Our customers wrap pallets wherever they happen to stand, and half of them have no room for a turntable. I want a mobile pallet stretch-wrapping robot: one person walks it up to a load, presses start, and it drives round the pallet winding film on. No tracks, no floor markers, no trailing cable. Loads run from 800 x 600 half pallets upward, up to 1.85 m tall including the pallet, and the film must grip a 144 mm pallet by at least 40 mm. It takes the standard roll: 500 wide, 76 core, up to 250 across and 18 kg. Film pull should be adjustable from 30 to 110 N.

Think 60 m/min on the straight, floor to top in half a minute, 100 pallets on a charge, and an overnight recharge from a wall socket. The tender says 24 V and 840 W of motors in all. It works indoors on flat concrete among people. If it runs into someone, it may push with 150 N at most and must stop before anything hard reaches them. Anything that comes down by itself keeps the 120 mm foot gap of ISO 13854. It has to pass a 2.5 m doorway, and for rental it goes into a van with 1.4 m of headroom. One person must get it ready for that without pushing over 120 N. Keep it under 400 kg with film, for the tail lift.

We'll build 150 a year, and I'd like the works cost under 5,000 euros. We're an ordinary machine builder: welding, machining and sheet metal in house, with the usual moulders, foundries, extruders, platers, spring, rubber and electronics firms nearby.

**Design reasoning**

**What one lap asks for**

1. **Drive.** I allow 363 kg with a full roll. Rolling drag is 363 x 9.81 x 0.02 = 71 N. The film adds up to 148 N, so the robot must pull 219 N. A 500 W transaxle gives 1.6 N m x 32 x 0.8 = 41 N m, or 328 N on 250 mm wheels. At 3,000 rpm it reaches 73 m/min. It has a differential, because the two rear wheels run different distances round a corner.

2. **Energy.** A tall load takes about 18 laps of 8.4 m. 150 m x 219 N is 9 Wh, or about 21 Wh with losses and the lift. A hundred pallets at 80% discharge need 109 Ah at 24 V, so I take two 12 V, 130 Ah batteries in series. They lie 388 ahead of the rear axle: 70 kg x 0.388 = 27 kg m, against about 13 for carriage and film behind it. Ballast would only eat into the 400 kg.

**Finding the way round a pallet**

3. **Steering by touch.** Distance sensors and a steering motor would work, but traction and lift already use the 840 W, and they add cost. Instead a spring turns the front fork toward the load and a feeler wheel pushes it straight again. The feeler stands 377 ahead of the king pin and 748 beside it with the fork straight. There the spring's 55 N m gives 55 / 0.377 = 146 N on the load. A hydraulic damper calms the fork. The robot therefore runs clockwise only.

4. **Fork.** The twin front wheels stand 164 apart. I estimate 900 N on them at rest. A hard stop, with the centre of mass about 700 up, adds 363 x 3.1 x 0.7 / 0.742 = 1,060 N, and one wheel may take it all. The king pin turns in two 6205 bearings, 65 between centres. An angle sensor above it sees a peak at each corner, which counts the laps.

**Stopping before it hurts**

5. **A long, soft bumper.** At 60 m/min the robot needs 25 mm to trip the switch, 50 mm while the brake closes and 1² / (2 x 3.1) = 161 mm to slow. A 100 mm foam bumper is too short. I use a hoop of 1.2 mm spring steel, 65 high, with about 300 mm of give. The controller must allow 60 at most: the model still has 67, which would take 282 of the 300 mm. It lowers the speed as the steering angle grows, because the stroke shrinks too.

6. **Safety circuit.** The stop button and both bumper switches open two tested channels, which cut the drives and close the spring brakes. After a bumper stop only a slow, short reverse is possible until reset.

**Film stretched by dragging it**

7. **A brake, not a stretch motor.** Powered pre-stretch saves film but needs a third motor, outside both the 840 W and the cost aim. The film wraps 206° round a 60 mm rubber roller with a brake drum of the same diameter. The spring's 42 N x 165/40 x 0.35 friction gives 60 N on the film. A tension screw sets it from about 25 to 130 N. Fins are to shed the heat, up to 110 N x 1 m/s = 110 W; how hot the drum gets has to be worked out.

**Raising the reel**

8. **Chain in a folded mast.** The carriage weighs 400 N with film. Its overhang of about 110 N m over sliders 160 apart adds some 270 N of friction. A 33 N m worm reducer on a 17-tooth sprocket gives 33 / 0.0346 = 950 N, and 1,500 / 80 x 216 mm = 4 m/min. The 18 kN chain sees 1,400 N at most. Acetal sliders run between bright 20 mm bars at 0.7 N/mm². An extruded mast would need a die, so this one is 3 mm sheet, laser-cut and folded.

9. **Feet.** Automatic descent ends with 130 under the carriage. It goes lower only while someone holds the down button. If the carriage lands on something, a sprung chain yoke leaves its sensor and stops travel and descent.

**Getting under 1.4 m**

10. **The mast folds forward.** Unbolting it means handling about 100 kg, and a telescopic mast needs a second set of rails and chain. The whole mast swings with its drive on two bushes at 695 high, so no chain crosses the hinge. Folded, it weighs on the hinge with up to 325 N m. Two 700 N gas springs at a lever of 141 take 198, which leaves 127 / 1.265 = 100 N at the handle. The tiller locks down beneath it and still steers.

**Making 150 a year**

- Chassis, mast and carriage: S235 sheet, laser-cut, folded and welded, with the carriage's base plate in S355. The inner bend radius equals the sheet's thickness.
- Hood, door and mast covers: 2 mm DC01, folded and powder coated.
- Fork sides, feeler arm, front axle and feeler axle: S355, cut, sawn or turned, then zinc plated.
- Sliders, core rings and button cap: acetal, milled or turned. 150 sets do not pay for moulds.
- Springs coiled outside; rubber cut from sheet and tube; idlers from aluminium tube.
- Bought: transaxle, lift gearmotor, wheels, bearings, chain, gas springs, damper, batteries, charger, drives and safety relay. The control board is our own.

**Leads**

- The traction leads are 10 mm². One conduit loops from hood to mast at the fold.
- Carriage leads run in an energy chain behind the right cover. The tiller's high-flex lead is clamped on both sides of each hinge.

**Assembly and service**

1. Weld and coat the frames.
2. Fit transaxle, shims and rear wheels, then the fork, spring and damper.
3. Build the mast with its lift on the bench, set it between the cheeks, and fit the gas springs.
4. Fit the electrics, then the batteries, with their pole fuses and covers last.
5. Fit bumper, door, hood, control box, carriage, tiller and feeler.

The drives, breakers and control board sit behind a side door; the charger is under the hood. The left mast cover comes off to set the chain. The right slider shims draw out to the rear, once their screws are slackened through holes in the mast.

**Check against the brief**

The bumpers, safety strip and lower speed limits I ask for below are still missing from the model that follows. All of them protect people, so it can't be released without them.

- Load height: met, as film covers 90 to 2,070. Pallet grip: not shown. The lap is 54 mm unstretched, but film narrows under pull, and its lower edge may rise by only 54 - 40 = 14. That has to be worked out from the film's data; if it rises more, the carriage must go lower. The operator must also first hold the down button: automatic descent ends with the film's edge at 183, above the pallet. Whether that extra step suits is a question for the buyer.
- Half pallets: to be tested. The inner rear wheel's hub should clear a 600 square load by about 23.
- Film roll: met. A full roll passes the tension nut by 9 and, at the strongest setting, the screw's end by about 4.
- Film pull 30 to 110 N: to be tested, since it rests on the lining's friction. The reel's friction washer adds drag as the roll shrinks, so the 30 N end needs a sum too.
- 60 m/min: met only dead straight, where the new limit is 60. Round a single pallet the steering angle will hold it to about 31 to 49.
- Floor to top: met, 1,480 / 67 = 22 s.
- 100 pallets: to be tested; about 118 calculated.
- Overnight charge: met, 130 Ah / 15 A = 9 h plus the final taper.
- 24 V, 840 W: met, 500 + 340.
- Doorway: met, 2,258. Van: to be checked with the rear bumper, which lies on top once the mast is folded. Without it the height is 1,237 with a full roll, which leaves 1,400 - 1,237 = 163.
- Folding effort: 100 N calculated, to be tested.
- Mass: the budget is 329 kg with the part roll fitted. The pieces add up to nearer 345 without film, so 363 with a full roll. Not shown yet: the new bumpers and strip must fit into the 400 - 363 = 37 kg left. Add up their mass, then weigh the whole.
- Push of 150 N: about 130 N estimated at the bumper, to be tested. Missed at the feeler's arm and at the rear, which have no switch. Each needs a soft bumper that cuts the drive; the rear one must cover the film carriage too, leave the film's way to the load and the brake's hand release clear, and block reverse.
- Stop before hard parts: missed on the load's side, where the feeler and its steel arm reach past the bumper, and in reverse, since the rear has no bumper. How far the two new ones must give has to be worked out from the stop at their speed, and may cost pace and money. Behind the bumper it is to be tested: at 60 m/min it needs 25 + 50 + 161 = 236 of 300 mm. The limits for a turned fork must come down to keep the same share in hand: at full lock 13 m/min, not the model's 15, needs 24 + 11 + 12 = 47 of 60.
- Foot gap: met, 130 where the limit switches, less about 3 of run-on, so 127 against 120.
- Works cost: not costed. Parts and hours, new bumpers included, must be totalled against 5,000 euros before release. Touch steering, the film brake and tool-free sheet metal serve it.

A weak spot still open: the feeler wants a load without steps over about 17 mm at its height. The buyer must tell us whether his loads are like that; if not, the feeler's wheel or height must change. Another: no safety strip guards the carriage's underside below the foot limit. One must go on there and stop the descent; it has to stay clear of the floor within the 130 - (183 - 90) - 3 = 34 mm left at the bottom, where the first laps are driven (less if the carriage must go lower for the pallet grip), and the foot limit rises by what it hangs down. Its course under the base plate and the reel, its give and its way to the safety relay have to be worked out.

design.py (build123d, millimetres) builds the pieces and their assembly, and ends with product, the parts list, where each made piece names the folder of its shop programs. Its other words: bodies: what moves as one, the first standing still; joins: how the copies of a body hold; joints: a tree, each at 0 in the pose drawn; stops: copies that meet at the end of a range; loops: pins that close a linkage; couples: gears, screws, belts and cables; rolls: how it runs on the floor; springs: their two ends; cables: drawn only; order: each copy with the way it comes from, and how far; show: about six seconds of the product at work; comes_out: pulls right out; along: threaded on before the wire is fixed; prop: only held or worked on; in_place: wound, tied or threaded where it sits; carries: the load of its use; yearly: how many are made in a year; spec: the ratings, loads, sizes and flows of such a product; turn: leaves its place by turning; drives: what moves each axis; tools: tool points with their payload. Part 1 of 6:

FILE: design.py
"""HSR 200 mobile pallet stretch-wrapping robot.

x runs toward the rear, y to the machine's right (the pallet's side) and z up from the floor under the rear axle.
The large sheets are drawn from that datum, the steering from the foot of the king pin, and the rest from their own axes.
"""
import math

from build123d import *


X, Y, Z = Vector(1, 0, 0), Vector(0, 1, 0), Vector(0, 0, 1)
SIDES = (-1, 1)  # left, right
CUT = Mode.SUBTRACT


def sin(degrees):
    return math.sin(math.radians(degrees))


def cos(degrees):
    return math.cos(math.radians(degrees))


def tan(degrees):
    return math.tan(math.radians(degrees))


def about(size, middle=0):
    return middle - size / 2, middle + size / 2


# ---------------------------------------------------------------- sizes

PITCH = {3: 0.5, 4: 0.7, 5: 0.8, 6: 1, 8: 1.25, 10: 1.5, 12: 1.75, 16: 2, 22: 1.5}
CLINCH = {4: (5.4, 7.9), 5: (6.4, 8.7)}  # self-clinching nuts: hole and body
CLEAR = {3: 3.4, 4: 4.5, 5: 5.5, 6: 6.6, 8: 9, 10: 11, 12: 13.5, 16: 17}
THIN, SHEET, PLATE, HEAVY, THICK, STOUT = 2, 3, 5, 6, 8, 10  # gauges
LARGE_WASHER, LOCK_WASHER = (18, 6.4, 1.6), (14.8, 8.2, 2)  # ISO 7093 for M6, DIN 127 for M8
KEY_W, KEY_DEPTH = 6, 3.5  # DIN 6885 A on shafts of 20
BUTTON_HOLE = 22.5  # IEC 60947 panel devices of 22

# Chassis
SIDE_Y, FRONT_X, REAR_X = 250, -700, 140
FLOOR_Z, DECK_Z = 65, 365
DECK_TOP, INNER_Y = DECK_Z + PLATE, SIDE_Y - PLATE
BAY_X, BAY_Y, BAY_REAR_Z = (-572, -204), 238, 250  # battery bay
BATTERY, BATTERY_X, BATTERY_LID = (174, 407, 233), (-477, -299), 2
BATTERY_PAD = (160, 10, 8)  # sponge round and between the cases takes up their 2 mm of scatter
BATTERY_TOP = FLOOR_Z + PLATE + BATTERY[2]
POLE_Y, POLE_D, POLE_H, POLE_TAP = 165, 18, 16, 14  # with M8 inserts
POLE_COVER, POLE_EXIT, FUSE_W, FUSE_REACH, FUSE_H = (28, 26), 12, 26, 33, 44  # a cover on each minus pole and a fuse on each plus pole
POWER_D, CROSSING_Y, CROSSING_H = 7, 85, 26  # leads of 10 mm2, and where they cross over the straps
STRAP_PITCH, STRAP_Y, STRAP_W, STRAP_ROD = 100, 222, 30, 255
STRAP_X, CHOCK_Y = about(STRAP_PITCH, sum(BATTERY_X) / 2), BATTERY[1] / 2 - BATTERY_LID + BATTERY_PAD[1]
RIB_Y, RIB_X, RIB_H = 55, (-850, BAY_X[0] - PLATE), 45
LOOM_HOLE, LOOM_AT = 44, (-180, 300)  # side plate to cabinet
DECK_HOLE, DECK_HOLE_AT = 30, [(-305, -290), (-205, -290)]  # cabinet to deck: 24 V, and mains
TRAY_HOLE, TRAY_HOLE_AT = 20, (230, 250)  # leads from the nose
SADDLE_AT = (-636, 208)
ARM_NOTCH = (-645, (212, 312))  # in the right side plate: 25 or more round the feeler's arm, even with the stop's rubber gone
HAND_HOLE = ((-228, -128), (140, 235))  # in the rear plate, to the brake's release lever

# Rear axle
REAR_D, REAR_W, REAR_RIM, REAR_Y = 250, 60, 184, 310
AXLE_Z, AXLE_D, AXLE_TUBE, AXLE_BOLT_X = REAR_D / 2, 20, 44, 45
REAR_HUB = (-30, 40)
HALF_SHAFT_Y, WHEEL_KEY, AXLE_FLANGE, AXLE_SHIM = 130, 40, 16, 2
FLANGE_Y = INNER_Y - AXLE_SHIM
TRACTION_X = 76  # motor behind the axle

# Hood: the corners of its inner face
HOOD_Y, SKIRT_Z, EAVE_Z = 338, 335, 479
TOP_Y, TOP_Z, BROW_X = 204, 590, -674
NOSE_X, NOSE_Y = -870, 164
TAIL_X, TOP_TAIL_X, TAIL_Y = 164, 145, 122
HOOD_SCREW_Z, HOOD_SCREW_X, NOSE_SCREW_Y = 347, (-616, -252, 112), 110
HOOD_PLAY, HOOD_WASHER, DECK_LIP_Z, LIP_INSET = 2, (16, 6), 337, 14
CONDUIT_D, CONDUIT_X, MAINS_D = 25, -102, 16
LEAD_HOLE, PANEL_HOLE, MAINS_HOLE = 10, 13, 20  # for grommets

# Cabinet and door
CABINET_X, CABINET_Y = (-550, -150), -328
DOOR_X, DOOR_Z, DOOR_LIP = (-544, -156), (71, 331), 15
DOOR_HINGE_Z, HINGE_H, HINGE_D, LEAF_W = (120, 284), 40, 12, 24
DOOR_AXIS = Vector(CABINET_X[0] + 1, CABINET_Y - HINGE_D / 2, 0)
LEAF_SCREW = (15, 11)  # from the pin, and from the leaf's middle
DOOR_SWING = 170
LATCH_AT = Vector(-188, CABINET_Y, 224)
LATCH_GRIP, CAM_T, CAM_R = 20, 4, 32
JAMB_W, JAMB_T, JAMB_Z = 19, 4, (90, 270)
INLET_AT, INLET_OUT, INLET_SCREW_X, INLET_GRIP = Vector(88, -SIDE_Y, 296), 46, 25, 11
MAINS_AT = Vector(CABINET_X[1] - SHEET, INLET_AT.Y - INLET_OUT, INLET_AT.Z)

# Electrics: length, width and height, and the place on the plate
PLATE_X, PLATE_Z, PLATE_T, PLATE_GAP, PLATE_EDGE = (-540, -210), (76, 326), 4, 3, 10
PLATE_Y = -SIDE_Y - PLATE_GAP - PLATE_T
EAR_T, EAR = 3, 7
UNITS = {
    "Traction drive": ((100, 72, 40), (-465, 135)),
    "Lift drive": ((70, 60, 35), (-349, 135)),
    "Contactor": ((40, 60, 50), (-250, 135)),
    "Safety relay": ((40, 70, 50), (-356, 262)),
    "Main breaker": ((48, 34, 44), (-260, 288)),
    "Lift breaker": ((48, 34, 44), (-260, 232)),
    "Control fuse": ((24, 16, 24), (-356, 312)),
}
CHARGER, CHARGER_AT, EARTH_AT = (200, 80, 60), (-385, 285), (-235, 312)
BOARD, BOARD_T, BOARD_EDGE, BOARD_AT, BOARD_POST = (130, 90), 1.6, 5, (-462, 255), 10
PLUGS = {"supply": (55, -22), "machine": (-25, 33), "traction": (-40, -37), "lift": (35, -37), "safety": (55, 22)}  # on the board
TERMINAL_BOX, PANEL_BOX_Z = (80, 60, 36), -60
DECK_BOX, DECK_BOX_AT = (120, 100, 60), (-148, -205)

# Bumper
BUMPER_R, BUMPER_TOE, BUMPER_Z, BUMPER_H = 340, 8, 146, 65
BAND_T, STRIP_H, STRIP_T = 1.2, 23, 5
POCKET_X, POCKET_Y, POCKET_Z = (-690, -550), 320, (72, 196)
POCKET_MID = sum(POCKET_Z) / 2
FLAP_PIN, FLAP_OFFSET, FLAP_X, FLAP_H = (-670, 285), 18, (-42, 110), 115.6
FLAP_SCREW_X = (-32, -14)
BUMPER_X = FLAP_PIN[0] - (BUMPER_R - FLAP_OFFSET - FLAP_PIN[1] * cos(BUMPER_TOE)) / sin(BUMPER_TOE)
BUMPER_LEG = (FLAP_PIN[0] - BUMPER_X) * cos(BUMPER_TOE) - FLAP_PIN[1] * sin(BUMPER_TOE)
TRIP_X, TRIP_SCREW, TRIP_GAP, FLAP_STOP_Y = 60, 25, 0.8, -12
FLAP_TOE_X, FLAP_SPRING_X, FLAP_SPRING_L = (-22, -12), 90, 35
FLAP_SPRING = dict(wire=1, outer=10, active_coils=12, free_length=48)
FLAP_TUBE, THRUST_WASHER = (12, 9), (18, 12, 1.2)  # DIN 988
SWITCH_X, SWITCH_H, SWITCH_SCREW, SWITCH_LEAD = FLAP_PIN[0] + TRIP_X, 28, 15, 34
TRIP_Y = (SIDE_Y + SWITCH_H + TRIP_GAP - FLAP_PIN[1] + TRIP_X * sin(BUMPER_TOE)) / cos(BUMPER_TOE)

# Steering
KING_X, STEER, STEER_RIGHT, STEER_LEFT = -742, 40, 60, 30
FRONT_D, FRONT_W, FRONT_RIM, FRONT_Y, FRONT_HUB = 200, 50, 140, 82, 30
FRONT_Z, FRONT_AXLE_D = FRONT_D / 2, 25
FORK_Y, FORK_Z, FORK_X = 35, (188, 300), (-242, 95)
FORK_HOLE_Z, FORK_HOLE_X = 262, [-182 + 33 * k for k in range(8)]
FORK_TAIL_X, FORK_TAIL_W = 145, 25
FORK_BOLT_AT = (80, 203)
WEB_X, WEB_Z, WEB_SLOT = -169, 202, (28, 232)
KING_D, BEARING_D, BEARING_W = 25, 52, 15  # 6205
HOUSING_D, HOUSING_H, HOUSING_FLANGE, HOUSING_PCD = 68, 80, 110, 90
HOUSING_Z = DECK_Z - THICK
LEVER_Z = HOUSING_Z + HOUSING_H + 2
LEVER_R, LEVER_ANGLE, KING_FLAT_D, KING_FLATS = 90, 30, 20, 17
POST_D, POST_H, POST_SPIGOT, POST_TAP, GUSSET = 20, LEVER_Z + THICK - DECK_TOP, 10, 26, (70, 42)
STOP_R, SLEEVE_D, SLEEVE_H = 125, 32, 30
STOP_LEAD = math.degrees(math.asin((FORK_TAIL_W + SLEEVE_D) / 2 / STOP_R))
STOP_AT = [(KING_X + STOP_R * cos(a), STOP_R * sin(a)) for a in (-STEER_RIGHT - STOP_LEAD, STEER_LEFT + STOP_LEAD)]
ANCHOR_AT, HOOK_Z, HOOK_NECK, HOOK_H = (-652, -300), 30, (14, 7), 37
# The steering angle peaks at each corner of any load, and the controller counts these peaks.
KING_TOP, KING_TAP = LEVER_Z + THICK + 23.5, 10
CORNER_Z, CORNER_L, SENSOR_X, SENSOR_W, SENSOR_Z = KING_TOP + 6, 30, (-856, -823), 30, 486  # angle sensor over the king pin
DAMPER, DAMPER_R, DAMPER_AT = dict(closed=195, stroke=90), 60, (-740, 225)
STEER_SPRING = dict(wire=6, outer=54, active_coils=23, free_length=230)

# Tiller
TILLER_AT = Vector(-220, 0, 205)
TILLER_W, TILLER_T, TUBE_WALL, TUBE_R = 40, 25, 2, 4
TILLER_LEAN, TILLER_RAKE, TILLER_R, TILLER_SWING = 9, 63, 565, 84
TILLER_TAIL, TILLER_FOOT, TILLER_HEAD = 36, 100, 190
TILLER_BUSH_D, TILLER_STOP_D, TILLER_HEEL, TILLER_LEAD = 16, 16, 29, 70
LUG_W, LUG_REACH, LUG_HOLE, LUG_UP, LUG_X = 18, 34, 7, 40, -26  # the tiller spring's eyes
TILLER_SPRING = dict(wire=3.2, outer=23, active_coils=35, free_length=150)
TILLER_UP, TILLER_BACK = Vector(-sin(TILLER_LEAN), 0, cos(TILLER_LEAN)), Vector(cos(TILLER_LEAN), 0, sin(TILLER_LEAN))
TILLER_WAY = Vector(sin(TILLER_RAKE), 0, cos(TILLER_RAKE))
TILLER_CENTRE = TILLER_UP * TILLER_FOOT + TILLER_BACK * TILLER_R
TILLER_NECK = TILLER_CENTRE + Vector(-cos(TILLER_RAKE), 0, sin(TILLER_RAKE)) * TILLER_R
TILLER_STOP = TILLER_AT + (TILLER_BACK * (TILLER_T + TILLER_STOP_D) / 2 - TILLER_UP * TILLER_HEEL).rotate(Axis.Y, -TILLER_SWING)
TILLER_LEAD_AT = TILLER_UP * TILLER_LEAD + TILLER_BACK * TILLER_T / 2
# An index plunger in the fork's right side locks the lowered tiller, under the folded mast at any steering angle.
LOCK_HOLE, LOCK_HOLE_AT = 8.5, -TILLER_UP * 25 - TILLER_BACK * 2 + Y * TILLER_W / 2  # in the tiller's tail
PLUNGER_D, PLUNGER_PITCH, PLUNGER_PIN, PLUNGER_STROKE, PLUNGER_Z, PLUNGER_HEAD, PLUNGER_BORE = 16, 1.5, 8, 8, (-18, 10), 10, (12, (-8, 14))
PLUNGER_AT = TILLER_AT + LOCK_HOLE_AT.rotate(Axis.Y, -TILLER_SWING)
BUTTON_LEAD_D, CLAMP_W, CLAMP_REACH, CLAMP_RISE = 5, 12, 12, 5  # P-clips on the buttons' lead
FORK_CLAMP_AT, TRAY_CLAMP_AT = [(-62, -10), (62, CLAMP_REACH)], (-32, 280)  # under the fork's top, and on the front bulkhead
GRIP_D, GRIP_R, GRIP_OUT, GRIP_L, GRIP_FROM = 20, 40, 70, 165, 15
POD, POD_L, POD_CAP, POD_PLAY, POD_SCREW_Y = (40, 70), 73, (5, 14), 0.3, 26
BUTTON_KEY = 3.2  # IEC 60947-5-1 notch against turning

# Feeler: 380 ahead of the king pin and 750 beside it, so that the inner hub clears the corners of loads from 600 square up
FEELER_D, FEELER_W, FEELER_RIM, FEELER_HUB, FEELER_Z = 320, 100, 160, 38, 140
ARM, ARM_WALL, ARM_L, ARM_SWEEP, ARM_X = 40, 3, 700, 15, -190
ARM_FOOT_X, ARM_FOOT_H = (-220, -68), 70
BOSS, BOSS_H, STUB_D, STUB_HOLE, STUB_JOURNAL, STUB_TOP = 45, 50, 20, 20.25, 17, 360

# Mast
MAST_X, MAST_Y, MAST_Z, MAST_CHAMFER = (-50, 100), 90, (255, 2258), 20
WALL_Y = MAST_Y - SHEET
COVER_X, COVER_Z, SLOT_Y, COVER_LIP_X = (78, 162), 305, 18, (122, 132)
COVER_SCREW_X, COVER_SCREW_Z = 89, [885 + 217 * k for k in range(6)]
GUARD_Z, GUARD_TAB, GUARD_SCREW = (251, 410), (120, 285), (40, 270)
WINDOW_X, WINDOW_Z = (80, 108), (2147, 2236)
CAP_SCREW_Z, CAP_SCREW_X, CAP_SCREW_Y, CAP_TAB = 2246, (-8, COVER_SCREW_X), 50, (22, 24)
RAIL, RAIL_X, RAIL_Z = 20, (-2, 69), (415, 2135)
RAIL_Y, RAIL_MID = WALL_Y - RAIL / 2, sum(RAIL_X) / 2
RAIL_SCREW_Z, RAIL_FOOT_Z = [880 + 300 * k for k in range(5)], 460
RAIL_SLOT, SHIM_HOLE_Z = (10.3, 8.3), 1020  # slots that keep the rails' gauge, and key holes to the sliders' screws
BUFFER_Y, BUFFER_D, BUFFER_H = 58, 18, 10
HANDLE_Z, HANDLE_D, HANDLE_R, HANDLE_BEND, HANDLE_LEGS, HANDLE_PAD = 1960, 22, 90, 35, (35, 85), 80
HANDLE_GRIP_D, HANDLE_GRIP_L, HANDLE_GRIP_END = 30, 82, 9
CLIP_AT = Vector(MAST_X[0], -37, 1158)
CARRIER_AT, CARRIER_OUT, CARRIER_HEAD, CARRIER_SCREWS = [(29, 710), (77, 1280)], 21, 16, (10, 26)  # energy chain: on trolley and cover
CARRIER_BASE = 12
SOUNDER_AT, JUNCTION_AT, FITTING_SCREW, FITTING_GRIP = Vector(-18, MAST_Y, 2182), Vector(-18, MAST_Y, 2027), 24, 13
JUNCTION_LEAD, CONDUIT_Z = Vector(-18, MAST_Y, 1930), 672
JUNCTION, JUNCTION_GLAND = (38, 74, 24), (-20, 16)  # its gland: across the box, and length
PANEL_LEAD, BRAKE_LEAD = Vector(-20, MAST_Y, 1330), Vector(MAST_X[0], -10, 440)

# Mast hinge
CHEEK_X, CHEEK_Y, CHEEK_TOP, CHEEK_R = (-46, 124), MAST_Y + STOUT + 1, 742, 45
CHEEK_OUT = CHEEK_Y + STOUT
PIVOT_AT, PIVOT_D, PIVOT_FLANGE, FOLD_STOP_R, FOLD = (-2, 695), 16, 2.5, 30, 90
FOLD_PIN = (16, 22)
KNEE_X, KNEE_Z, KNEE_HOOK_Z = (CHEEK_X[0], 98), (258, 735), 230
LOCK_AT, LOCK_TURNS, TAIL_END_X, CHEEK_Z = (151, 275), 14, 162, 245  # behind the rear plate, under the hood's edge
# Two gas springs under the hood pull with 200 N m against the 290 to 325 of the folded mast, which leaves 100 N at most at its handle.
STRUT, STRUT_FOOT, STRUT_HEAD, STRUT_TAP = dict(closed=311, stroke=160), (-170, 265), (-72, 570), 13
STRUT_TUBE, STRUT_ROD, STRUT_NECK, STRUT_GUIDE, STRUT_PISTON, EYE_BUSH = 28, 10, 22, 20, (22, 10), [(14, 12.5), (22, 2.5)]

# Lift: chain ISO 606 08B, bearings UCFL204
SHAFT_X, SHAFT_Z, SHAFT_D, SHAFT_L = 48, (320, 2197), 20, 250
UCFL204 = dict(bore=20, length=113, width=60, bolts=90, hole=12, base=11, height=33, grub=6, nipple=True)
CHAIN_PITCH, CHAIN_H, CHAIN_W, CHAIN_ROLLER, TEETH, CHAIN_Y = 12.7, 11.8, (7.8, 14), 8.5, 17, -36
PITCH_R = CHAIN_PITCH / 2 / sin(180 / TEETH)
SPROCKET_Z, SPROCKET_KEY = (-7, 24), 25
WORM_Y, WORM_RISE, LIFT_MOTOR_D, WORM_BOLT, WORM_FLANGE = 14, 40, 80, 32, 14
CHAIN_LINKS = 295  # an odd number, with an inner link at each end
LIFT_RANGE = (-180, 1320)  # at the lower limit the film's edge is 90 above the floor, and laps a pallet of 144 by 54
LIMIT_Y, LIMIT_RISE, LIMIT_L, LIMIT_GAP = 30, BUFFER_H + 10, 36, 2  # the trolley passes a limit sensor 10 before its buffer
FOOT_GAP = 130  # under the carriage where its automatic descent ends; ISO 13854 asks 120 for a foot
TROLLEY_X, TROLLEY_Z = (5, 112), (605, 805)
TAKE_UP_AT = Vector(55, -21, 775)  # the trolley's corner is cut away to here, so that the upper yoke draws down 32, over two pitches
SLIDER, TONGUE_H, SLIDER_PLAY, SLIDER_SCREW, SLIDER_GRIP, SHIM_T = (70, 40, 10), 15, 0.4, 12, 11, 2
SLIDER_Y = WALL_Y - RAIL - SLIDER_PLAY - SLIDER[2]
TROLLEY_Y = SLIDER_Y - SHIM_T - HEAVY
SLIDER_Z = (TROLLEY_Z[0] + SLIDER[1] / 2, TROLLEY_Z[1] - SLIDER[1] / 2)
TROLLEY_MID = sum(TROLLEY_Z) / 2
CHAIN_X, YOKE, YOKE_SCREW, CHAIN_PIN = SHAFT_X + PITCH_R, (52, 28), 17.5, 4.2
# The lower yoke is sprung: if the carriage lands on something, the chain draws that yoke from its sensor; travel stops and the carriage rises again.
YOKE_NUT, YOKE_WASHER, YOKE_SPRING_L, SLACK_AT = 6.8, (16, 8.4, 1.6), 22, (YOKE_SCREW, 20)
YOKE_SPRING = dict(wire=1.6, outer=12.5, active_coils=6, free_length=28)
NECK_D, NECK_Z = 30, (635, 700, 765)

# Control box, from its hinges' axis as it stands when swung before the mast
BOX_AXIS, BOX_SWING = Vector(-58, 62, 1575), 180
BOX_X, BOX_Y, BOX_H = (-195, 5), (-154, -34), 350
BOX_HINGE_Z, BOX_LEAF_X, MAST_LEAF_Y = (-125, 125), -28, -24
PANEL_X, PANEL_LIP, PANEL_SCREW_X, PANEL_INSIDE = sum(BOX_X) / 2, 20, 65, BOX_H / 2 - 2 * THIN - 0.2
BOX_LEAD, MAGNET_AT = Vector(PANEL_X, -54, -BOX_H / 2), Vector(BOX_X[1], -115, 0)
MAGNET_H = MAST_X[0] - BOX_AXIS.X - BOX_X[1]
BOX_SWITCH_AT, BOX_SWITCH_L = (BOX_AXIS.Y + MAGNET_AT.Y, BOX_AXIS.Z), 30  # closed by the magnet when the panel faces outward
DEVICES = {  # across and up from the panel's middle
    "Reset button": [(0, 122)],
    "Battery meter": [(-48, 74)],
    "Counter": [(44, 72)],
    "Push button": [(-48, 22), (-48, -29)],
    "Start stop button": [(-48, -79)],
    "Speed knob": [(44, 0)],
    "Key switch": [(44, -51)],
    "Stop button": [(-4, -126)],
}

# Carriage
UPRIGHT_X, UPRIGHT_Y, UPRIGHT_Z, UPRIGHT_T = (168, 210), 95, (235, 800), 4
UPRIGHT_HOLE_X, UPRIGHT_HOLE_Z = 192, [465 + 33 * k for k in range(8)]
BASE_Z, HEAD_Z = UPRIGHT_Z[0] - HEAVY, UPRIGHT_Z[1] + HEAVY
SHELF_X, SHELF_Y = 288, 110
TIE_AT, TIE_D = (270, -100), 12
IDLER_AT, IDLER_D, IDLER_BORE = [(260, -3), (260, 83)], 40, 30  # they wrap the film 206 degrees round the working roller
IDLER_BEARING, IDLER_WASHER, IDLER_SPACER = (32, 10), THRUST_WASHER[2], (16, 13)  # 6201
IDLER_Z = (UPRIGHT_Z[0] + IDLER_WASHER, UPRIGHT_Z[1] - IDLER_WASHER - 0.5)
ROLLER_AT, ROLLER_D, ROLLER_TUBE, ROLLER_SHAFT, ROLLER_END = (224, 40), 60, 50, 17, (20, 15)
ROLLER_GRUB_Z = 7
ROLLER_Z = (UPRIGHT_Z[0] + 2, UPRIGHT_Z[1] - 2)
KFL003 = dict(bore=17, length=71, width=46, bolts=56, hole=7, base=7, height=22, grub=4)
FOOT_RISE = TROLLEY_Z[0] - (BASE_Z - KFL003["height"] - FOOT_GAP) - RAIL_Z[0]  # the foot limit's place over the rails' end
DRUM_D, DRUM_Z, DRUM_H, DRUM_HUB = 60, 831, 16, (32, 8)
DRUM_FIN = (88, 2)  # one on each side of the hub
DRUM_TOP, DRUM_GRUB_Z = DRUM_Z + DRUM_H + DRUM_HUB[1] + 2 * DRUM_FIN[1], DRUM_Z + DRUM_H + DRUM_FIN[1] + DRUM_HUB[1] / 2
BRAKE_AT, BRAKE_W, BRAKE_Z, BRAKE_LIFT = (184, 80), 24, 825, 2
BRAKE_GRIP_Y, BRAKE_GRIP_Z, BRAKE_GRIP_X, THUMB_TAB = -99, 720, 204, (216, -132, 765)
BRAKE_STOP_AT, BRAKE_STOP_HOLE, BRAKE_SPRING_Y, BRAKE_SPRING_Z, EYE_X = (190, -12), 18, -85, 839, 254
SHOE_W, SHOE_H, SHOE_SCREW = 32, 15, 9
BRAKE_SPRING = dict(wire=1.8, outer=14, active_coils=20, free_length=58.6)
EYE_AT, EYE_SCREW, CARRIAGE_LEAD_Z = Vector(193, UPRIGHT_Y, 778), 12, 787

# Film reel: web 500 on a core of 76
REEL_AT, FILM_D, FILM_W, FILM_Z = (415, 20), 178, 500, 260
CORE_D, CORE_WALL, CORE_L = 76, 5, 505
ROLLER_FACE_Z = about(FILM_W + 20, FILM_Z + FILM_W / 2)  # the working roller's rubber reaches past both edges of the web
SPINDLE_BOSS, SPINDLE_SPIGOT = (60, 16), 30
SPINDLE_D, SPINDLE_Z, SPINDLE_KEYWAY, RING_Z = 20, (BASE_Z - SPINDLE_BOSS[1], 795), (787, 30), UPRIGHT_Z[0] + 3
DISC_D, RING_D, RING_SPIGOT, RING_CAP = 200, 85, 40, 15
RING_HOLE, RING_HOLES = (6, 8), 12
RING_LAND, RING_CONE = 25, (24, 45)  # the lower ring's tip finds the core
FRICTION_D, FRICTION_Z, KNOB_Z = 60, FILM_Z + CORE_L + RING_CAP, 805
REEL_SPRING = dict(wire=2.8, outer=27, active_coils=3, free_length=29)


# ---------------------------------------------------------------- features

def place(point, way=Z, across=None):
    """A place whose z points along way."""
    return Location(Plane(Vector(point), x_dir=across, z_dir=way))


def block(xs, ys, zs, mode=Mode.ADD):
    with Locations(tuple(sum(ends) / 2 for ends in (xs, ys, zs))):
        Box(*(abs(b - a) for a, b in (xs, ys, zs)), mode=mode)


def rods(d, points, way, length, mode=Mode.ADD):
    with Locations(*[place(p, way) for p in points]):
        Cylinder(d / 2, length, align=(Align.CENTER, Align.CENTER, Align.MIN), mode=mode)


def holes(d, points, way=Z, depth=12):
    """Holes that begin at the points and run along way."""
    rods(d, [Vector(p) - way * 0.01 for p in points], way, depth + 0.01, CUT)


def outline(points):
    """A sketch through (u, v) or (u, v, corner radius)."""
    with BuildSketch() as sketch:
        Polygon(*[p[:2] for p in points], align=None)
        for u, v, radius in [p for p in points if len(p) == 3]:
            fillet(sketch.vertices().sort_by_distance((u, v, 0))[0], radius)
    return sketch.sketch


def oblong(us, vs, radius=0):
    return [(u, v, radius) if radius else (u, v) for u, v in ((us[0], vs[0]), (us[1], vs[0]), (us[1], vs[1]), (us[0], vs[1]))]


def prism(points, height, plane=Plane.XY, mode=Mode.ADD):
    extrude(plane * outline(points), height, dir=plane.z_dir, mode=mode)


def spun(points, mode=Mode.ADD, at=Location()):
    """A body of revolution about z through (radius, z)."""
    revolve(at * Plane.XZ.location * outline(points), Axis.Z.located(at), mode=mode)


def stepped(steps, start, edge, inside=False):
    """One side of a turned section from (diameter, length) steps, with every lead-in edge chamfered."""
    points, z, out = [], start, -1 if inside else 1
    sizes = [out * d for d, _ in steps]
    for k, (d, length) in enumerate(steps):
        leads = all(s < sizes[k] for s in sizes[:k]) if not inside else k == 0 or sizes[k - 1] < sizes[k]
        trails = all(s < sizes[k] for s in sizes[k + 1:]) if not inside else k == len(steps) - 1 or sizes[k + 1] < sizes[k]
        points += [(d / 2 - out * edge, z), (d / 2, z + edge)] if leads else [(d / 2, z)]
        z += length
        points += [(d / 2, z - edge), (d / 2 - out * edge, z)] if trails else [(d / 2, z)]
    return points


def turned(steps, bores=None, start=0, edge=0.5):
    """A turned body along z from start. bores: its steps inside, or one diameter."""
    length = sum(step[1] for step in steps)
    bores = [(bores, length)] if isinstance(bores, (int, float)) else bores
    inner = stepped(bores, start, edge, True) if bores else [(0, start), (0, start + length)]
    spun(stepped(steps, start, edge) + inner[::-1])


def drilled_depth(d, depth):
    return depth + 3 * PITCH[d]


def tapped(d, points, way, depth):
    """Blind metric threads, drilled three pitches deeper."""
    core, deep = (d - PITCH[d]) / 2, drilled_depth(d, depth)
    for point in points:
        spun([(0, 0), (d / 2, 0), (d / 2, depth), (core, depth), (core, deep), (0, deep + core / tan(59))], CUT, place(point, way))


def keyway(z, length, d=SHAFT_D):
    """A DIN 6885 A keyseat on the +y side of a shaft along z."""
    with BuildSketch(Plane((0, d / 2 - KEY_DEPTH, z), x_dir=Z, z_dir=Y)) as seat:
        SlotOverall(length, KEY_W)
    extrude(seat.sketch, KEY_W, mode=CUT)


def hexagon(flats, z, height, mode=Mode.ADD):
    with BuildSketch(Plane.XY.offset(z)) as sketch:
        RegularPolygon(flats / 2, 6, major_radius=False)
    extrude(sketch.sketch, height, mode=mode)


def box_section(w, h, wall=TUBE_WALL):
    with BuildSketch() as sketch:
        RectangleRounded(w, h, 2 * wall)
        RectangleRounded(w - 2 * wall, h - 2 * wall, wall, mode=CUT)
    return sketch.sketch


def ring_section(d, bore=0):
    with BuildSketch() as sketch:
        Circle(d / 2)
        if bore:
            Circle(bore / 2, mode=CUT)
    return sketch.sketch


def inset(points, gaps, normal=Z):
    """The corners of an anticlockwise outline whose edges have each moved inward by their gap."""
    ways = [(b - a).normalized() for a, b in zip(points, points[1:] + points[:1])]
    turns = [ways[k - 1].cross(ways[k]).dot(normal) for k in range(len(points))]
    return [p + (ways[k] * gaps[k - 1] - ways[k - 1] * gaps[k]) / turns[k] for k, p in enumerate(points)]


def folded(t, metal, *facets):
    """Sheet metal of thickness t. The facets outline one of its faces by (x, y, z) or (x, y, z, corner radius), the first with its metal toward
    metal. Each further facet hangs on an earlier one, by a bend of inner radius t along the edge that they share."""
    def corners(facet):
        return [Vector(p[:3]) for p in facet]

    def edges(facet):
        return list(zip(corners(facet), corners(facet[1:] + facet[:1])))

    def normal(facet):
        return sum((a.cross(b) for a, b in edges(facet)), Vector()).normalized()

    def shared(parent, child):
        for i, (a, b) in enumerate(edges(parent)):
            way = (b - a).normalized()
            for j, (c, d) in enumerate(edges(child)):
                low, high = sorted([(c - a).dot(way), (d - a).dot(way)])
                if max((p - a).cross(way).length for p in (c, d)) < 1e-4 and min(high, (b - a).length) - max(low, 0) > t:
                    return i, j, way, (d - c).dot(way) > 0

    facets = [[tuple(p) for p in facet] for facet in facets]
    if normal(facets[0]).dot(metal) < 0:
        facets[0].reverse()
    backs, bends = [[0] * len(facet) for facet in facets], []
    for child in range(1, len(facets)):
        parent = next(k for k in range(child) if shared(facets[k], facets[child]))
        if shared(facets[parent], facets[child])[3]:
            facets[child].reverse()
        i, j, way, _ = shared(facets[parent], facets[child])
        first, second = normal(facets[parent]), normal(facets[child])
        angle = first.get_angle(second)
        reach = -t if first.cross(second).dot(way) > 0 else 2 * t  # from the outlined face to the bend's axis
        backs[parent][i] = backs[child][j] = abs(reach) * tan(angle / 2)
        bends.append((parent, i, child, j, way, first, first.cross(second), angle, reach))
    flats = [inset(corners(facet), back, normal(facet)) for facet, back in zip(facets, backs)]
    zones = []
    for parent, i, child, j, way, first, axis, angle, reach in bends:
        a = flats[parent][i]
        ends = [[(k, n % len(flats[k])) for k, n in pair] for pair in (((parent, i), (child, j + 1)), ((parent, i + 1), (child, j)))]
        low, high = (pick((flats[k][n] - a).dot(way) for k, n in pair) for pick, pair in zip((max, min), ends))
        for along, (_, (k, n)) in zip((low, high), ends):
            if abs(step := along - (flats[k][n] - a).dot(way)) < t / 2:  # a flange that is all but as wide as its bend ends with it
                flats[k][n] += way * step
        section = [a + way * low, a + way * high, a + way * high + first * t, a + way * low + first * t]
        zones.append((Face(Wire.make_polygon(section)), Axis(a + first * reach, axis), angle))
    for facet, flat in zip(facets, flats):
        plane = Plane(flat[0], z_dir=normal(facet))
        prism([(*tuple(plane.to_local_coords(p))[:2], *given[3:]) for p, given in zip(flat, facet)], t, plane)
    for section, axis, angle in zones:
        revolve(section, axis, angle)


def at_x(x, points):
    """A facet across x from (y, z); at_y takes (x, z) and at_z takes (x, y)."""
    return [(x, *p) for p in points]


def at_y(y, points):
    return [(p[0], y, *p[1:]) for p in points]


def at_z(z, points):
    return [(*p[:2], z, *p[2:]) for p in points]


def flange(us, root, tip, radius=0):
    """An oblong from its bend at root to its tip, whose corners may be rounded."""
    corner = (radius,) if radius else ()
    return [(us[0], root), (us[1], root), (us[1], tip, *corner), (us[0], tip, *corner)]


def swapped(points):
    return [(p[1], p[0], *p[2:]) for p in points]


def grid(us, vs):
    return [(u, v) for u in us for v in vs]


def circle_of(d, count, first=45, centre=(0, 0)):
    return [(centre[0] + d / 2 * cos(first + 360 * k / count), centre[1] + d / 2 * sin(first + 360 * k / count)) for k in range(count)]


# ---------------------------------------------------------------- patterns that two pieces share

HOOD_PLAN = [Vector(p) for p in ((TAIL_X, HOOD_Y), (BROW_X, HOOD_Y), (NOSE_X, NOSE_Y), (NOSE_X, -NOSE_Y), (BROW_X, -HOOD_Y), (TAIL_X, -HOOD_Y))]
CORNER_WAYS = [Vector(NOSE_Y - HOOD_Y, s * (BROW_X - NOSE_X)).normalized() for s in SIDES]
# (point on the hood's outside, outward direction)
SHELL_SCREWS = [(Vector(x, s * (HOOD_Y + THIN), HOOD_SCREW_Z), Y * s) for s in SIDES for x in HOOD_SCREW_X]
SHELL_SCREWS += [(Vector(NOSE_X - THIN, s * NOSE_SCREW_Y, HOOD_SCREW_Z), -X) for s in SIDES]
CORNER_SCREWS = [(Vector((BROW_X + NOSE_X) / 2, s * (HOOD_Y + NOSE_Y) / 2, HOOD_SCREW_Z) + way * THIN, way) for s, way in zip(SIDES, CORNER_WAYS)]
STRAP_RODS = grid(STRAP_X, about(2 * STRAP_Y))
CROSSINGS = grid(STRAP_X, about(2 * CROSSING_Y))
TRAY_HOLES = at_x(BAY_X[0], grid(about(2 * TRAY_HOLE_AT[0]), [TRAY_HOLE_AT[1]]))
AXLE_BOLTS = [(s * AXLE_BOLT_X, AXLE_Z) for s in SIDES]
PLATE_SCREWS = grid((PLATE_X[0] + PLATE_EDGE, PLATE_X[1] - PLATE_EDGE), (PLATE_Z[0] + PLATE_EDGE, PLATE_Z[1] - PLATE_EDGE))
UNIT_SCREWS = [(x + s * (size[0] / 2 + EAR), z) for size, (x, z) in UNITS.values() for s in SIDES]
CHARGER_SCREWS = grid(about(CHARGER[0] + 2 * EAR, CHARGER_AT[0]), about(CHARGER[1] - 2 * EAR, CHARGER_AT[1]))
TERMINAL_EARS = about(TERMINAL_BOX[0] + 2 * EAR)
DECK_BOX_SCREWS = grid(DECK_BOX_AT[:1], about(DECK_BOX[0] + 2 * EAR, DECK_BOX_AT[1]))
BOARD_HOLES = grid(about(BOARD[0] - 2 * BOARD_EDGE), about(BOARD[1] - 2 * BOARD_EDGE))
BOARD_SCREWS = [(BOARD_AT[0] + u, BOARD_AT[1] + v) for u, v in BOARD_HOLES]
INLET_SCREWS = [(INLET_AT.X + s * INLET_SCREW_X, INLET_AT.Z) for s in SIDES]
SWITCH_SCREWS = [(SWITCH_X, POCKET_MID + s * SWITCH_SCREW) for s in SIDES]
TAB_SCREWS, DOOR_SCREWS = ([(DOOR_AXIS.X + side * LEAF_SCREW[0], z + s * LEAF_SCREW[1]) for z in DOOR_HINGE_Z for s in SIDES] for side in SIDES)
HOUSING_SCREWS = circle_of(HOUSING_PCD, 4, centre=(KING_X, 0))
ARM_SCREWS = [(x, FORK_HOLE_Z) for x in FORK_HOLE_X[1:4]]
SENSOR_SCREWS = grid([SENSOR_X[0] + 10], about(16))
FOLD_STOP_AT = (PIVOT_AT[0], PIVOT_AT[1] - FOLD_STOP_R)
RAIL_SCREWS, RAIL_FOOT_SCREWS = grid(RAIL_X, RAIL_SCREW_Z), grid(RAIL_X, [RAIL_FOOT_Z])
COVER_SCREWS = grid([COVER_SCREW_X], COVER_SCREW_Z)
CAP_SIDE_SCREWS, CAP_FRONT_SCREWS = grid(CAP_SCREW_X, [CAP_SCREW_Z]), grid(about(2 * CAP_SCREW_Y), [CAP_SCREW_Z])
GUARD_SCREWS = grid(about(2 * GUARD_SCREW[0]), [GUARD_SCREW[1]])
YOKE_SCREWS = grid(about(2 * YOKE_SCREW), [0])
POD_SCREWS = grid(about(2 * POD_SCREW_Y), [-POD_CAP[1] / 2])
BEARING_BOLTS = grid([SHAFT_X], about(UCFL204["bolts"], SHAFT_Z[1]))
WORM_BOLTS = grid(about(2 * WORM_BOLT, SHAFT_X), about(2 * WORM_BOLT, SHAFT_Z[0]))
FITTING_SCREWS = [(at.X, at.Z + s * FITTING_SCREW) for at in (SOUNDER_AT, JUNCTION_AT) for s in SIDES]
LEAF_ROWS = [z + s * LEAF_SCREW[1] for z in BOX_HINGE_Z for s in SIDES]
MAST_LEAF_SCREWS = [(BOX_AXIS.Y + MAST_LEAF_Y, BOX_AXIS.Z + z) for z in LEAF_ROWS]
PANEL_SCREWS = grid(about(2 * PANEL_SCREW_X, PANEL_X), [BOX_Y[0] + PANEL_LIP / 2 + 1])
SLIDER_SCREWS = grid(about(2 * SLIDER_SCREW, RAIL_MID), SLIDER_Z)
CARRIER_HOLES = [[(y, z + rise) for rise in CARRIER_SCREWS] for y, z in CARRIER_AT]
ROLLER_BOLTS = grid([ROLLER_AT[0]], about(KFL003["bolts"], ROLLER_AT[1]))
SHOE_SCREWS = grid([BRAKE_AT[0]], about(2 * SHOE_SCREW, ROLLER_AT[1]))
EYE_SCREWS = grid([EYE_AT.X], about(2 * EYE_SCREW, EYE_AT.Z))

FORK = Pos(KING_X, 0, 0) * Rot(0, 0, -STEER)
LEVER = FORK * Pos(0, 0, LEVER_Z) * Rot(0, 0, LEVER_ANGLE)
STEER_HOOKS = [(LEVER * Pos(LEVER_R, 0, THICK + HOOK_Z)).position, Vector(*ANCHOR_AT, DECK_TOP + POST_H + HOOK_Z)]
STEER_PULL = (STEER_HOOKS[1] - STEER_HOOKS[0]).normalized()
STEER_ENDS = [hook + STEER_PULL * s * (HOOK_NECK[0] + STEER_SPRING["wire"]) / 2 for s, hook in zip(SIDES, STEER_HOOKS)]
DAMPER_PINS = [Pos(*DAMPER_AT, DECK_TOP + POST_H), LEVER * Pos(-DAMPER_R, 0, THICK)]
STRUT_PINS = [[place((x, s * MAST_Y, z), Y * -s) for x, z in (STRUT_FOOT, STRUT_HEAD)] for s in SIDES]
DAMPER_ENDS, *STRUT_ENDS = ([(pin * Pos(0, 0, EYE_BUSH[0][1] / 2)).position for pin in pins] for pins in (DAMPER_PINS, *STRUT_PINS))
LUGS = [FORK * place(TILLER_AT + TILLER_UP * LUG_UP + TILLER_BACK * TILLER_T / 2, Y, TILLER_BACK), FORK * place((LUG_X, 0, FORK_Z[1] - THICK), Y, -Z)]
LUG_EYES = [(at * Pos(LUG_REACH, 0, 0)).position for at in LUGS]
TILLER_PULL = (LUG_EYES[1] - LUG_EYES[0]).normalized()
TILLER_ENDS = [eye - TILLER_PULL * s * 1.5 for s, eye in zip(SIDES, LUG_EYES)]
BRAKE_ENDS = [Vector(x, BRAKE_SPRING_Y, BRAKE_SPRING_Z) for x in (BRAKE_AT[0] - (5 + BRAKE_SPRING["wire"]) / 2, EYE_X - 0.7)]
REEL_ENDS = [Vector(*REEL_AT, z) for z in (FRICTION_Z + THIN + SHEET, KNOB_Z)]
YOKE_ENDS = [[Vector(CHAIN_X + x, CHAIN_Y, TROLLEY_Z[0] - YOKE_NUT - STOUT - z) for z in (0, YOKE_SPRING_L)] for x, _ in YOKE_SCREWS]
CHAIN_GAP = 2 * (SHAFT_Z[1] - SHAFT_Z[0]) + (TEETH - CHAIN_LINKS) * CHAIN_PITCH  # between the ends of the new chain, drawn tight
PIN_Z = [TROLLEY_Z[0] - YOKE_NUT - STOUT / 2 + z for z in (0, CHAIN_GAP)]
FLAP_PINS = [(FLAP_PIN[0], s * FLAP_PIN[1]) for s in SIDES]
FLAPS = [Pos(*pin, POCKET_MID) * Rot(0, 0, -s * BUMPER_TOE) * Rot(90 - 90 * s, 0, 0) for s, pin in zip(SIDES, FLAP_PINS)]
FLAP_SEATS = [at * place((FLAP_SPRING_X, FLAP_OFFSET - PLATE, 0), -Y) for at in FLAPS]
FLAP_ENDS = [[(at * Pos(0, 0, z)).position for z in (0, FLAP_SPRING_L)] for at in FLAP_SEATS]


# ---------------------------------------------------------------- chassis

def side_plate(notch=()):
    slot = AXLE_TUBE + 2
    prism([(FRONT_X, FLOOR_Z, 5), (REAR_X, FLOOR_Z), (REAR_X, DECK_Z), (FRONT_X, DECK_Z), *notch], PLATE)
    block(about(slot), (0, AXLE_Z), (0, PLATE), CUT)  # the transaxle goes in from below
    holes(slot, [(0, AXLE_Z)])
    holes(CLEAR[10], AXLE_BOLTS)
    holes(CLEAR[5], SWITCH_SCREWS + [SADDLE_AT])
    holes(14, [(SWITCH_X, POCKET_MID + SWITCH_LEAD)])


def make_side_plate():
    """On the left, behind the cabinet."""
    with BuildPart() as part:
        side_plate()
        holes(LOOM_HOLE, [LOOM_AT])
        holes(5, PLATE_SCREWS + INLET_SCREWS)
    return part.part


def make_feeler_side_plate():
    """On the right; the feeler's arm swings into its notch"""
    with BuildPart() as part:
        x, (low, top) = ARM_NOTCH
        side_plate([(FRONT_X, top, 8), (x, top, 10), (x, low, 10), (FRONT_X, low, 8)])
    return part.part


def make_battery_tray():
    """Floor and bulkheads between the side plates"""
    with BuildPart() as part:
        floor, across = FLOOR_Z + PLATE, about(2 * INNER_Y)
        folded(PLATE, -Z, at_z(floor, oblong(BAY_X, across)), at_x(BAY_X[0], flange(across, floor, DECK_Z)), at_x(BAY_X[1], flange(across, floor, BAY_REAR_Z)))
        holes(CLEAR[8], at_z(FLOOR_Z, STRAP_RODS))
        holes(TRAY_HOLE, TRAY_HOLES, -X)
        holes(5, [(BAY_X[0], *TRAY_CLAMP_AT)], -X)
    return part.part


def make_battery_chock():
    """Welded to the tray at each end of the batteries; the strap rods screw into it"""
    with BuildPart() as part:
        prism(oblong(about(BATTERY_PAD[0]), (0, 27), 5), THICK)
        holes(8, grid(about(STRAP_PITCH), [STRAP_Y - CHOCK_Y]))
    return part.part


def make_battery_strap():
    """Holds a battery down"""
    with BuildPart() as part:
        prism(oblong(about(STRAP_W), about(2 * STRAP_Y + 28), 5), THICK)
        holes(CLEAR[8], [(0, s * STRAP_Y) for s in SIDES])
        holes(5, grid([0], about(2 * CROSSING_Y)))
    return part.part


def make_rear_plate():
    with BuildPart() as part:
        half = [(INNER_Y, FLOOR_Z), (INNER_Y, DECK_Z), (CHEEK_OUT, DECK_Z), (CHEEK_OUT, CHEEK_Z)]
        prism(half + [(-p[0], *p[1:]) for p in reversed(half)], PLATE)
        prism(oblong(*HAND_HOLE, 20), PLATE, mode=CUT)
    return part.part


def make_axle_shim():
    """Pushed up between the transaxle's flange and the side plate; its gauge takes up the weldment's scatter"""
    with BuildPart() as part:
        prism(oblong(about(2 * AXLE_BOLT_X + 30), (-40, 22), 4), AXLE_SHIM)
        for x, d in ((-AXLE_BOLT_X, CLEAR[10]), (0, AXLE_TUBE + 2), (AXLE_BOLT_X, CLEAR[10])):
            holes(d, [(x, 0)])
            block(about(d, x), (0, AXLE_TUBE), (0, AXLE_SHIM), CUT)
    return part.part


def make_deck():
    """Carries the steering, the mast cheeks and, on its lips, the hood"""
    with BuildPart() as part:
        rim = inset(HOOD_PLAN, [PLATE + HOOD_PLAY] * 5 + [TAIL_X - REAR_X])
        opening = [(REAR_X, -CHEEK_OUT), (BAY_X[1], -CHEEK_OUT, 10), (BAY_X[1], -BAY_Y, 5), (BAY_X[0], -BAY_Y, 5),
                   (BAY_X[0], BAY_Y, 5), (BAY_X[1], BAY_Y, 5), (BAY_X[1], CHEEK_OUT, 10), (REAR_X, CHEEK_OUT)]
        lips = []
        for a, b in zip(rim, rim[1:]):
            step = (b - a).normalized() * LIP_INSET
            ends = [(p.X, p.Y) for p in (a + step, b - step)]
            lips.append(at_z(DECK_Z, ends) + at_z(DECK_LIP_Z, ends[::-1]))
        folded(PLATE, Z, at_z(DECK_Z, [(p.X, p.Y) for p in rim] + opening), *lips)
        for point, way in SHELL_SCREWS + CORNER_SCREWS:
            holes(5, [point], -way, 10)
        holes(HOUSING_D + 0.4, [(KING_X, 0, DECK_Z)])
        holes(CLEAR[8], at_z(DECK_Z, HOUSING_SCREWS))
        holes(POST_SPIGOT + 0.3, at_z(DECK_Z, STOP_AT + [ANCHOR_AT, DAMPER_AT]))
        for d, points in ((3, DECK_BOX_SCREWS), (4, CHARGER_SCREWS), (5, [EARTH_AT, *SENSOR_SCREWS])):
            holes(d, at_z(DECK_Z, points))
        holes(DECK_HOLE, at_z(DECK_Z, DECK_HOLE_AT))
    return part.part

def make_nose_rib():
    """Stiffens the deck beside the king pin"""
    with BuildPart() as part:
        prism([(RIB_X[0], 0), (RIB_X[1], 0), (RIB_X[1], RIB_H, 10), (KING_X - 40, RIB_H), (RIB_X[0], RIB_H / 3)], PLATE)
    return part.part


def make_cheek():
    """Under the hood its arm reaches forward to the gas spring's foot, and its tail out through the rear plate to the lock screw"""
    with BuildPart() as part:
        bulkhead = BAY_X[1] + PLATE
        arm = [(CHEEK_X[0], DECK_Z - 25), (bulkhead, STRUT_FOOT[1] + 15, 5), (bulkhead, BAY_REAR_Z - 25), (STRUT_FOOT[0] + 50, CHEEK_Z)]
        tail = [(TAIL_END_X, CHEEK_Z, 5), (TAIL_END_X, COVER_Z, 5), (REAR_X, COVER_Z), (REAR_X, DECK_TOP + 10), (CHEEK_X[1], DECK_TOP + 40)]
        prism([(CHEEK_X[0], CHEEK_TOP, 5), *arm, *tail, (CHEEK_X[1], CHEEK_TOP, CHEEK_R)], STOUT)
        holes(PIVOT_D, [PIVOT_AT])
        holes(FOLD_PIN[0] + 0.3, [FOLD_STOP_AT])
        holes(16.3, [STRUT_FOOT])
        holes(10, [LOCK_AT])
    return part.part


def make_fold_stop_pin():
    """Welded into the cheek; the folded mast lands on it."""
    with BuildPart() as part:
        turned([FOLD_PIN], edge=1)
    return part.part


def make_strut_boss():
    """Welded into the cheek; it carries the gas spring's foot"""
    with BuildPart() as part:
        turned([(16, STOUT + 3), (22, CHEEK_Y - MAST_Y)], start=-STOUT - 3)
        tapped(10, [(0, 0, CHEEK_Y - MAST_Y)], -Z, STRUT_TAP)
    return part.part


def make_eye_bush():
    """Screwed tight; the eye of a gas spring or damper turns on it"""
    with BuildPart() as part:
        turned(EYE_BUSH, 10.2)
    return part.part


def make_cabinet():
    with BuildPart() as part:
        front, rear, floor, deep = CABINET_X[0] + SHEET, CABINET_X[1] - SHEET, FLOOR_Z + SHEET, (CABINET_Y, -SIDE_Y)
        tabs = [at_y(CABINET_Y, swapped(flange(about(HINGE_H, z), front, DOOR_AXIS.X - LEAF_W))) for z in DOOR_HINGE_Z]
        folded(SHEET, -Z, at_z(floor, oblong((front, rear), (CABINET_Y + 2 * SHEET, -SIDE_Y))), at_x(front, flange(deep, floor, DECK_Z - 1)),
               at_x(rear, flange((CABINET_Y + 2 * SHEET, -SIDE_Y), floor, DECK_Z - 1)), *tabs)
        holes(CLINCH[5][0], at_y(CABINET_Y, TAB_SCREWS), Y, SHEET)
        holes(MAINS_HOLE, [MAINS_AT], X)
    return part.part


def make_door_jamb():
    """Welded into the cabinet: the door's lip shuts on it, and the latch's cam turns behind it"""
    with BuildPart() as part:
        prism(flange(JAMB_Z, 0, JAMB_W, 5), JAMB_T)
    return part.part


def make_door():
    with BuildPart() as part:
        xs, zs = (DOOR_X[0] + THIN, DOOR_X[1] - THIN), (DOOR_Z[0] + THIN, DOOR_Z[1] - THIN)
        face, lip = CABINET_Y + THIN, CABINET_Y + DOOR_LIP
        upright = [at_x(x, swapped(flange((zs[0] + THIN, zs[1] - THIN), face, lip))) for x in xs]
        level = [at_z(z, flange((xs[0] + THIN, xs[1] - THIN), face, lip)) for z in zs]
        folded(THIN, -Y, at_y(face, oblong(xs, zs)), *upright, *level)
        holes(CLEAR[5], at_y(CABINET_Y, DOOR_SCREWS), Y, THIN)
        holes(BUTTON_HOLE, [LATCH_AT], Y)
    return part.part


def make_electrics_plate():
    """Behind the door; it spreads the drives' heat"""
    with BuildPart() as part:
        prism(oblong(PLATE_X, PLATE_Z, 4), PLATE_T)
        holes(CLEAR[5], PLATE_SCREWS)
        holes(4, UNIT_SCREWS)
        holes(3, BOARD_SCREWS)
    return part.part


def make_control_board():
    """Runs the wrapping cycle"""
    with BuildPart() as part:
        prism(oblong(about(BOARD[0]), about(BOARD[1])), BOARD_T)
        holes(3.2, BOARD_HOLES)
    return part.part


# ---------------------------------------------------------------- hood

def make_hood_shell():
    with BuildPart() as part:
        facets = [at_z(TOP_Z, oblong((BROW_X, TOP_TAIL_X), about(2 * TOP_Y)))]
        for s in SIDES:
            facets.append([(BROW_X, s * TOP_Y, TOP_Z), (TOP_TAIL_X, s * TOP_Y, TOP_Z), (TAIL_X, s * HOOD_Y, EAVE_Z), (BROW_X, s * HOOD_Y, EAVE_Z)])
            facets.append(at_y(s * HOOD_Y, flange((BROW_X, TAIL_X), EAVE_Z, SKIRT_Z)))
        facets.append([(BROW_X, -TOP_Y, TOP_Z), (BROW_X, TOP_Y, TOP_Z), (NOSE_X, NOSE_Y, EAVE_Z), (NOSE_X, -NOSE_Y, EAVE_Z)])
        facets.append(at_x(NOSE_X, flange(about(2 * NOSE_Y), EAVE_Z, SKIRT_Z)))
        folded(THIN, Z, *facets)
        top = Plane.XY.offset(TOP_Z - 1)
        prism(oblong((MAST_X[0] - 2, TAIL_X), about(2 * CHEEK_OUT + 4), 3), 2 * THIN, top, CUT)
        prism(oblong(about(28, PIVOT_AT[0]), about(2 * TAIL_Y), 3), 2 * THIN, top, CUT)  # passes the pivot bolts when it is lifted off
        prism(oblong((CONDUIT_X - CONDUIT_D, 0), about(CONDUIT_D + 8), 10), 2 * THIN, top, CUT)
        for point, way in SHELL_SCREWS:
            holes(CLEAR[6], [point], -way)
    return part.part


def make_hood_corner_right():
    with BuildPart() as part:
        eave = [(BROW_X, HOOD_Y), (NOSE_X, NOSE_Y)]
        point, way = CORNER_SCREWS[1]
        folded(THIN, way, at_z(EAVE_Z, eave) + at_z(SKIRT_Z, eave[::-1]), at_z(EAVE_Z, eave) + [(BROW_X, TOP_Y, TOP_Z)])
        holes(CLEAR[6], [point], -way)
    return part.part


def make_hood_corner_left():
    with BuildPart() as part:
        add(make_hood_corner_right())
        mirror(about=Plane.XZ, mode=Mode.REPLACE)
    return part.part


def make_hood_tail_right():
    """Closes the hood beside the mast"""
    with BuildPart() as part:
        slope = [(TAIL_X, TAIL_Y, EAVE_Z), (TAIL_X, HOOD_Y, EAVE_Z), (TOP_TAIL_X, TOP_Y, TOP_Z), (TOP_TAIL_X, TAIL_Y, TOP_Z)]
        folded(THIN, X, at_x(TAIL_X, flange((TAIL_Y, HOOD_Y), EAVE_Z, SKIRT_Z)), slope)
    return part.part


def make_hood_tail_left():
    with BuildPart() as part:
        add(make_hood_tail_right())
        mirror(about=Plane.XZ, mode=Mode.REPLACE)
    return part.part


# ---------------------------------------------------------------- bumper

def make_bumper_pocket():
    """Guards the hinge and switch at one end of the bumper."""
    with BuildPart() as part:
        face, zs = POCKET_Y - SHEET, about(POCKET_Z[1] - POCKET_Z[0] - 2 * SHEET)
        folded(SHEET, Y, at_y(face, oblong(POCKET_X, zs)), *[at_z(z, flange(POCKET_X, face, SIDE_Y)) for z in zs])
        holes(8.4, at_z(zs[0] - SHEET, [FLAP_PIN]), Z, POCKET_Z[1])
    return part.part


def make_bumper_flap():
    """Its spring holds its toes on the side plate. A blow bows the band outward and turns the flap: a screw in its tail trips the switch,
    and its bent end then lands on the side plate."""
    with BuildPart() as part:
        face, zs = FLAP_OFFSET - PLATE, about(FLAP_H - 2 * PLATE)
        toe = [(x, (SIDE_Y - FLAP_PIN[1] + x * sin(BUMPER_TOE)) / cos(BUMPER_TOE)) for x in FLAP_TOE_X]
        ears = [at_z(z, [(FLAP_X[0], face), (14, face), (14, -13, 4), toe[1], toe[0], (FLAP_X[0], -13, 4)]) for z in zs]
        folded(PLATE, Y, at_y(face, oblong(FLAP_X, zs)), *ears, at_x(FLAP_X[1], swapped(flange(about(FLAP_H - 4 * PLATE), face, FLAP_STOP_Y, 4))))
        holes(FLAP_TUBE[0] + 0.5, [(0, 0, -FLAP_H / 2)], Z, FLAP_H)
        holes(5, at_y(face, grid(FLAP_SCREW_X, about(2 * (BUMPER_Z - POCKET_MID))) + [(TRIP_X, 0), (FLAP_SPRING_X, 0)]), Y)
    return part.part


def make_flap_spring():
    """15 N keep the band from swaying onto the switch in corners"""
    return coil(FLAP_SPRING, FLAP_ENDS[0])
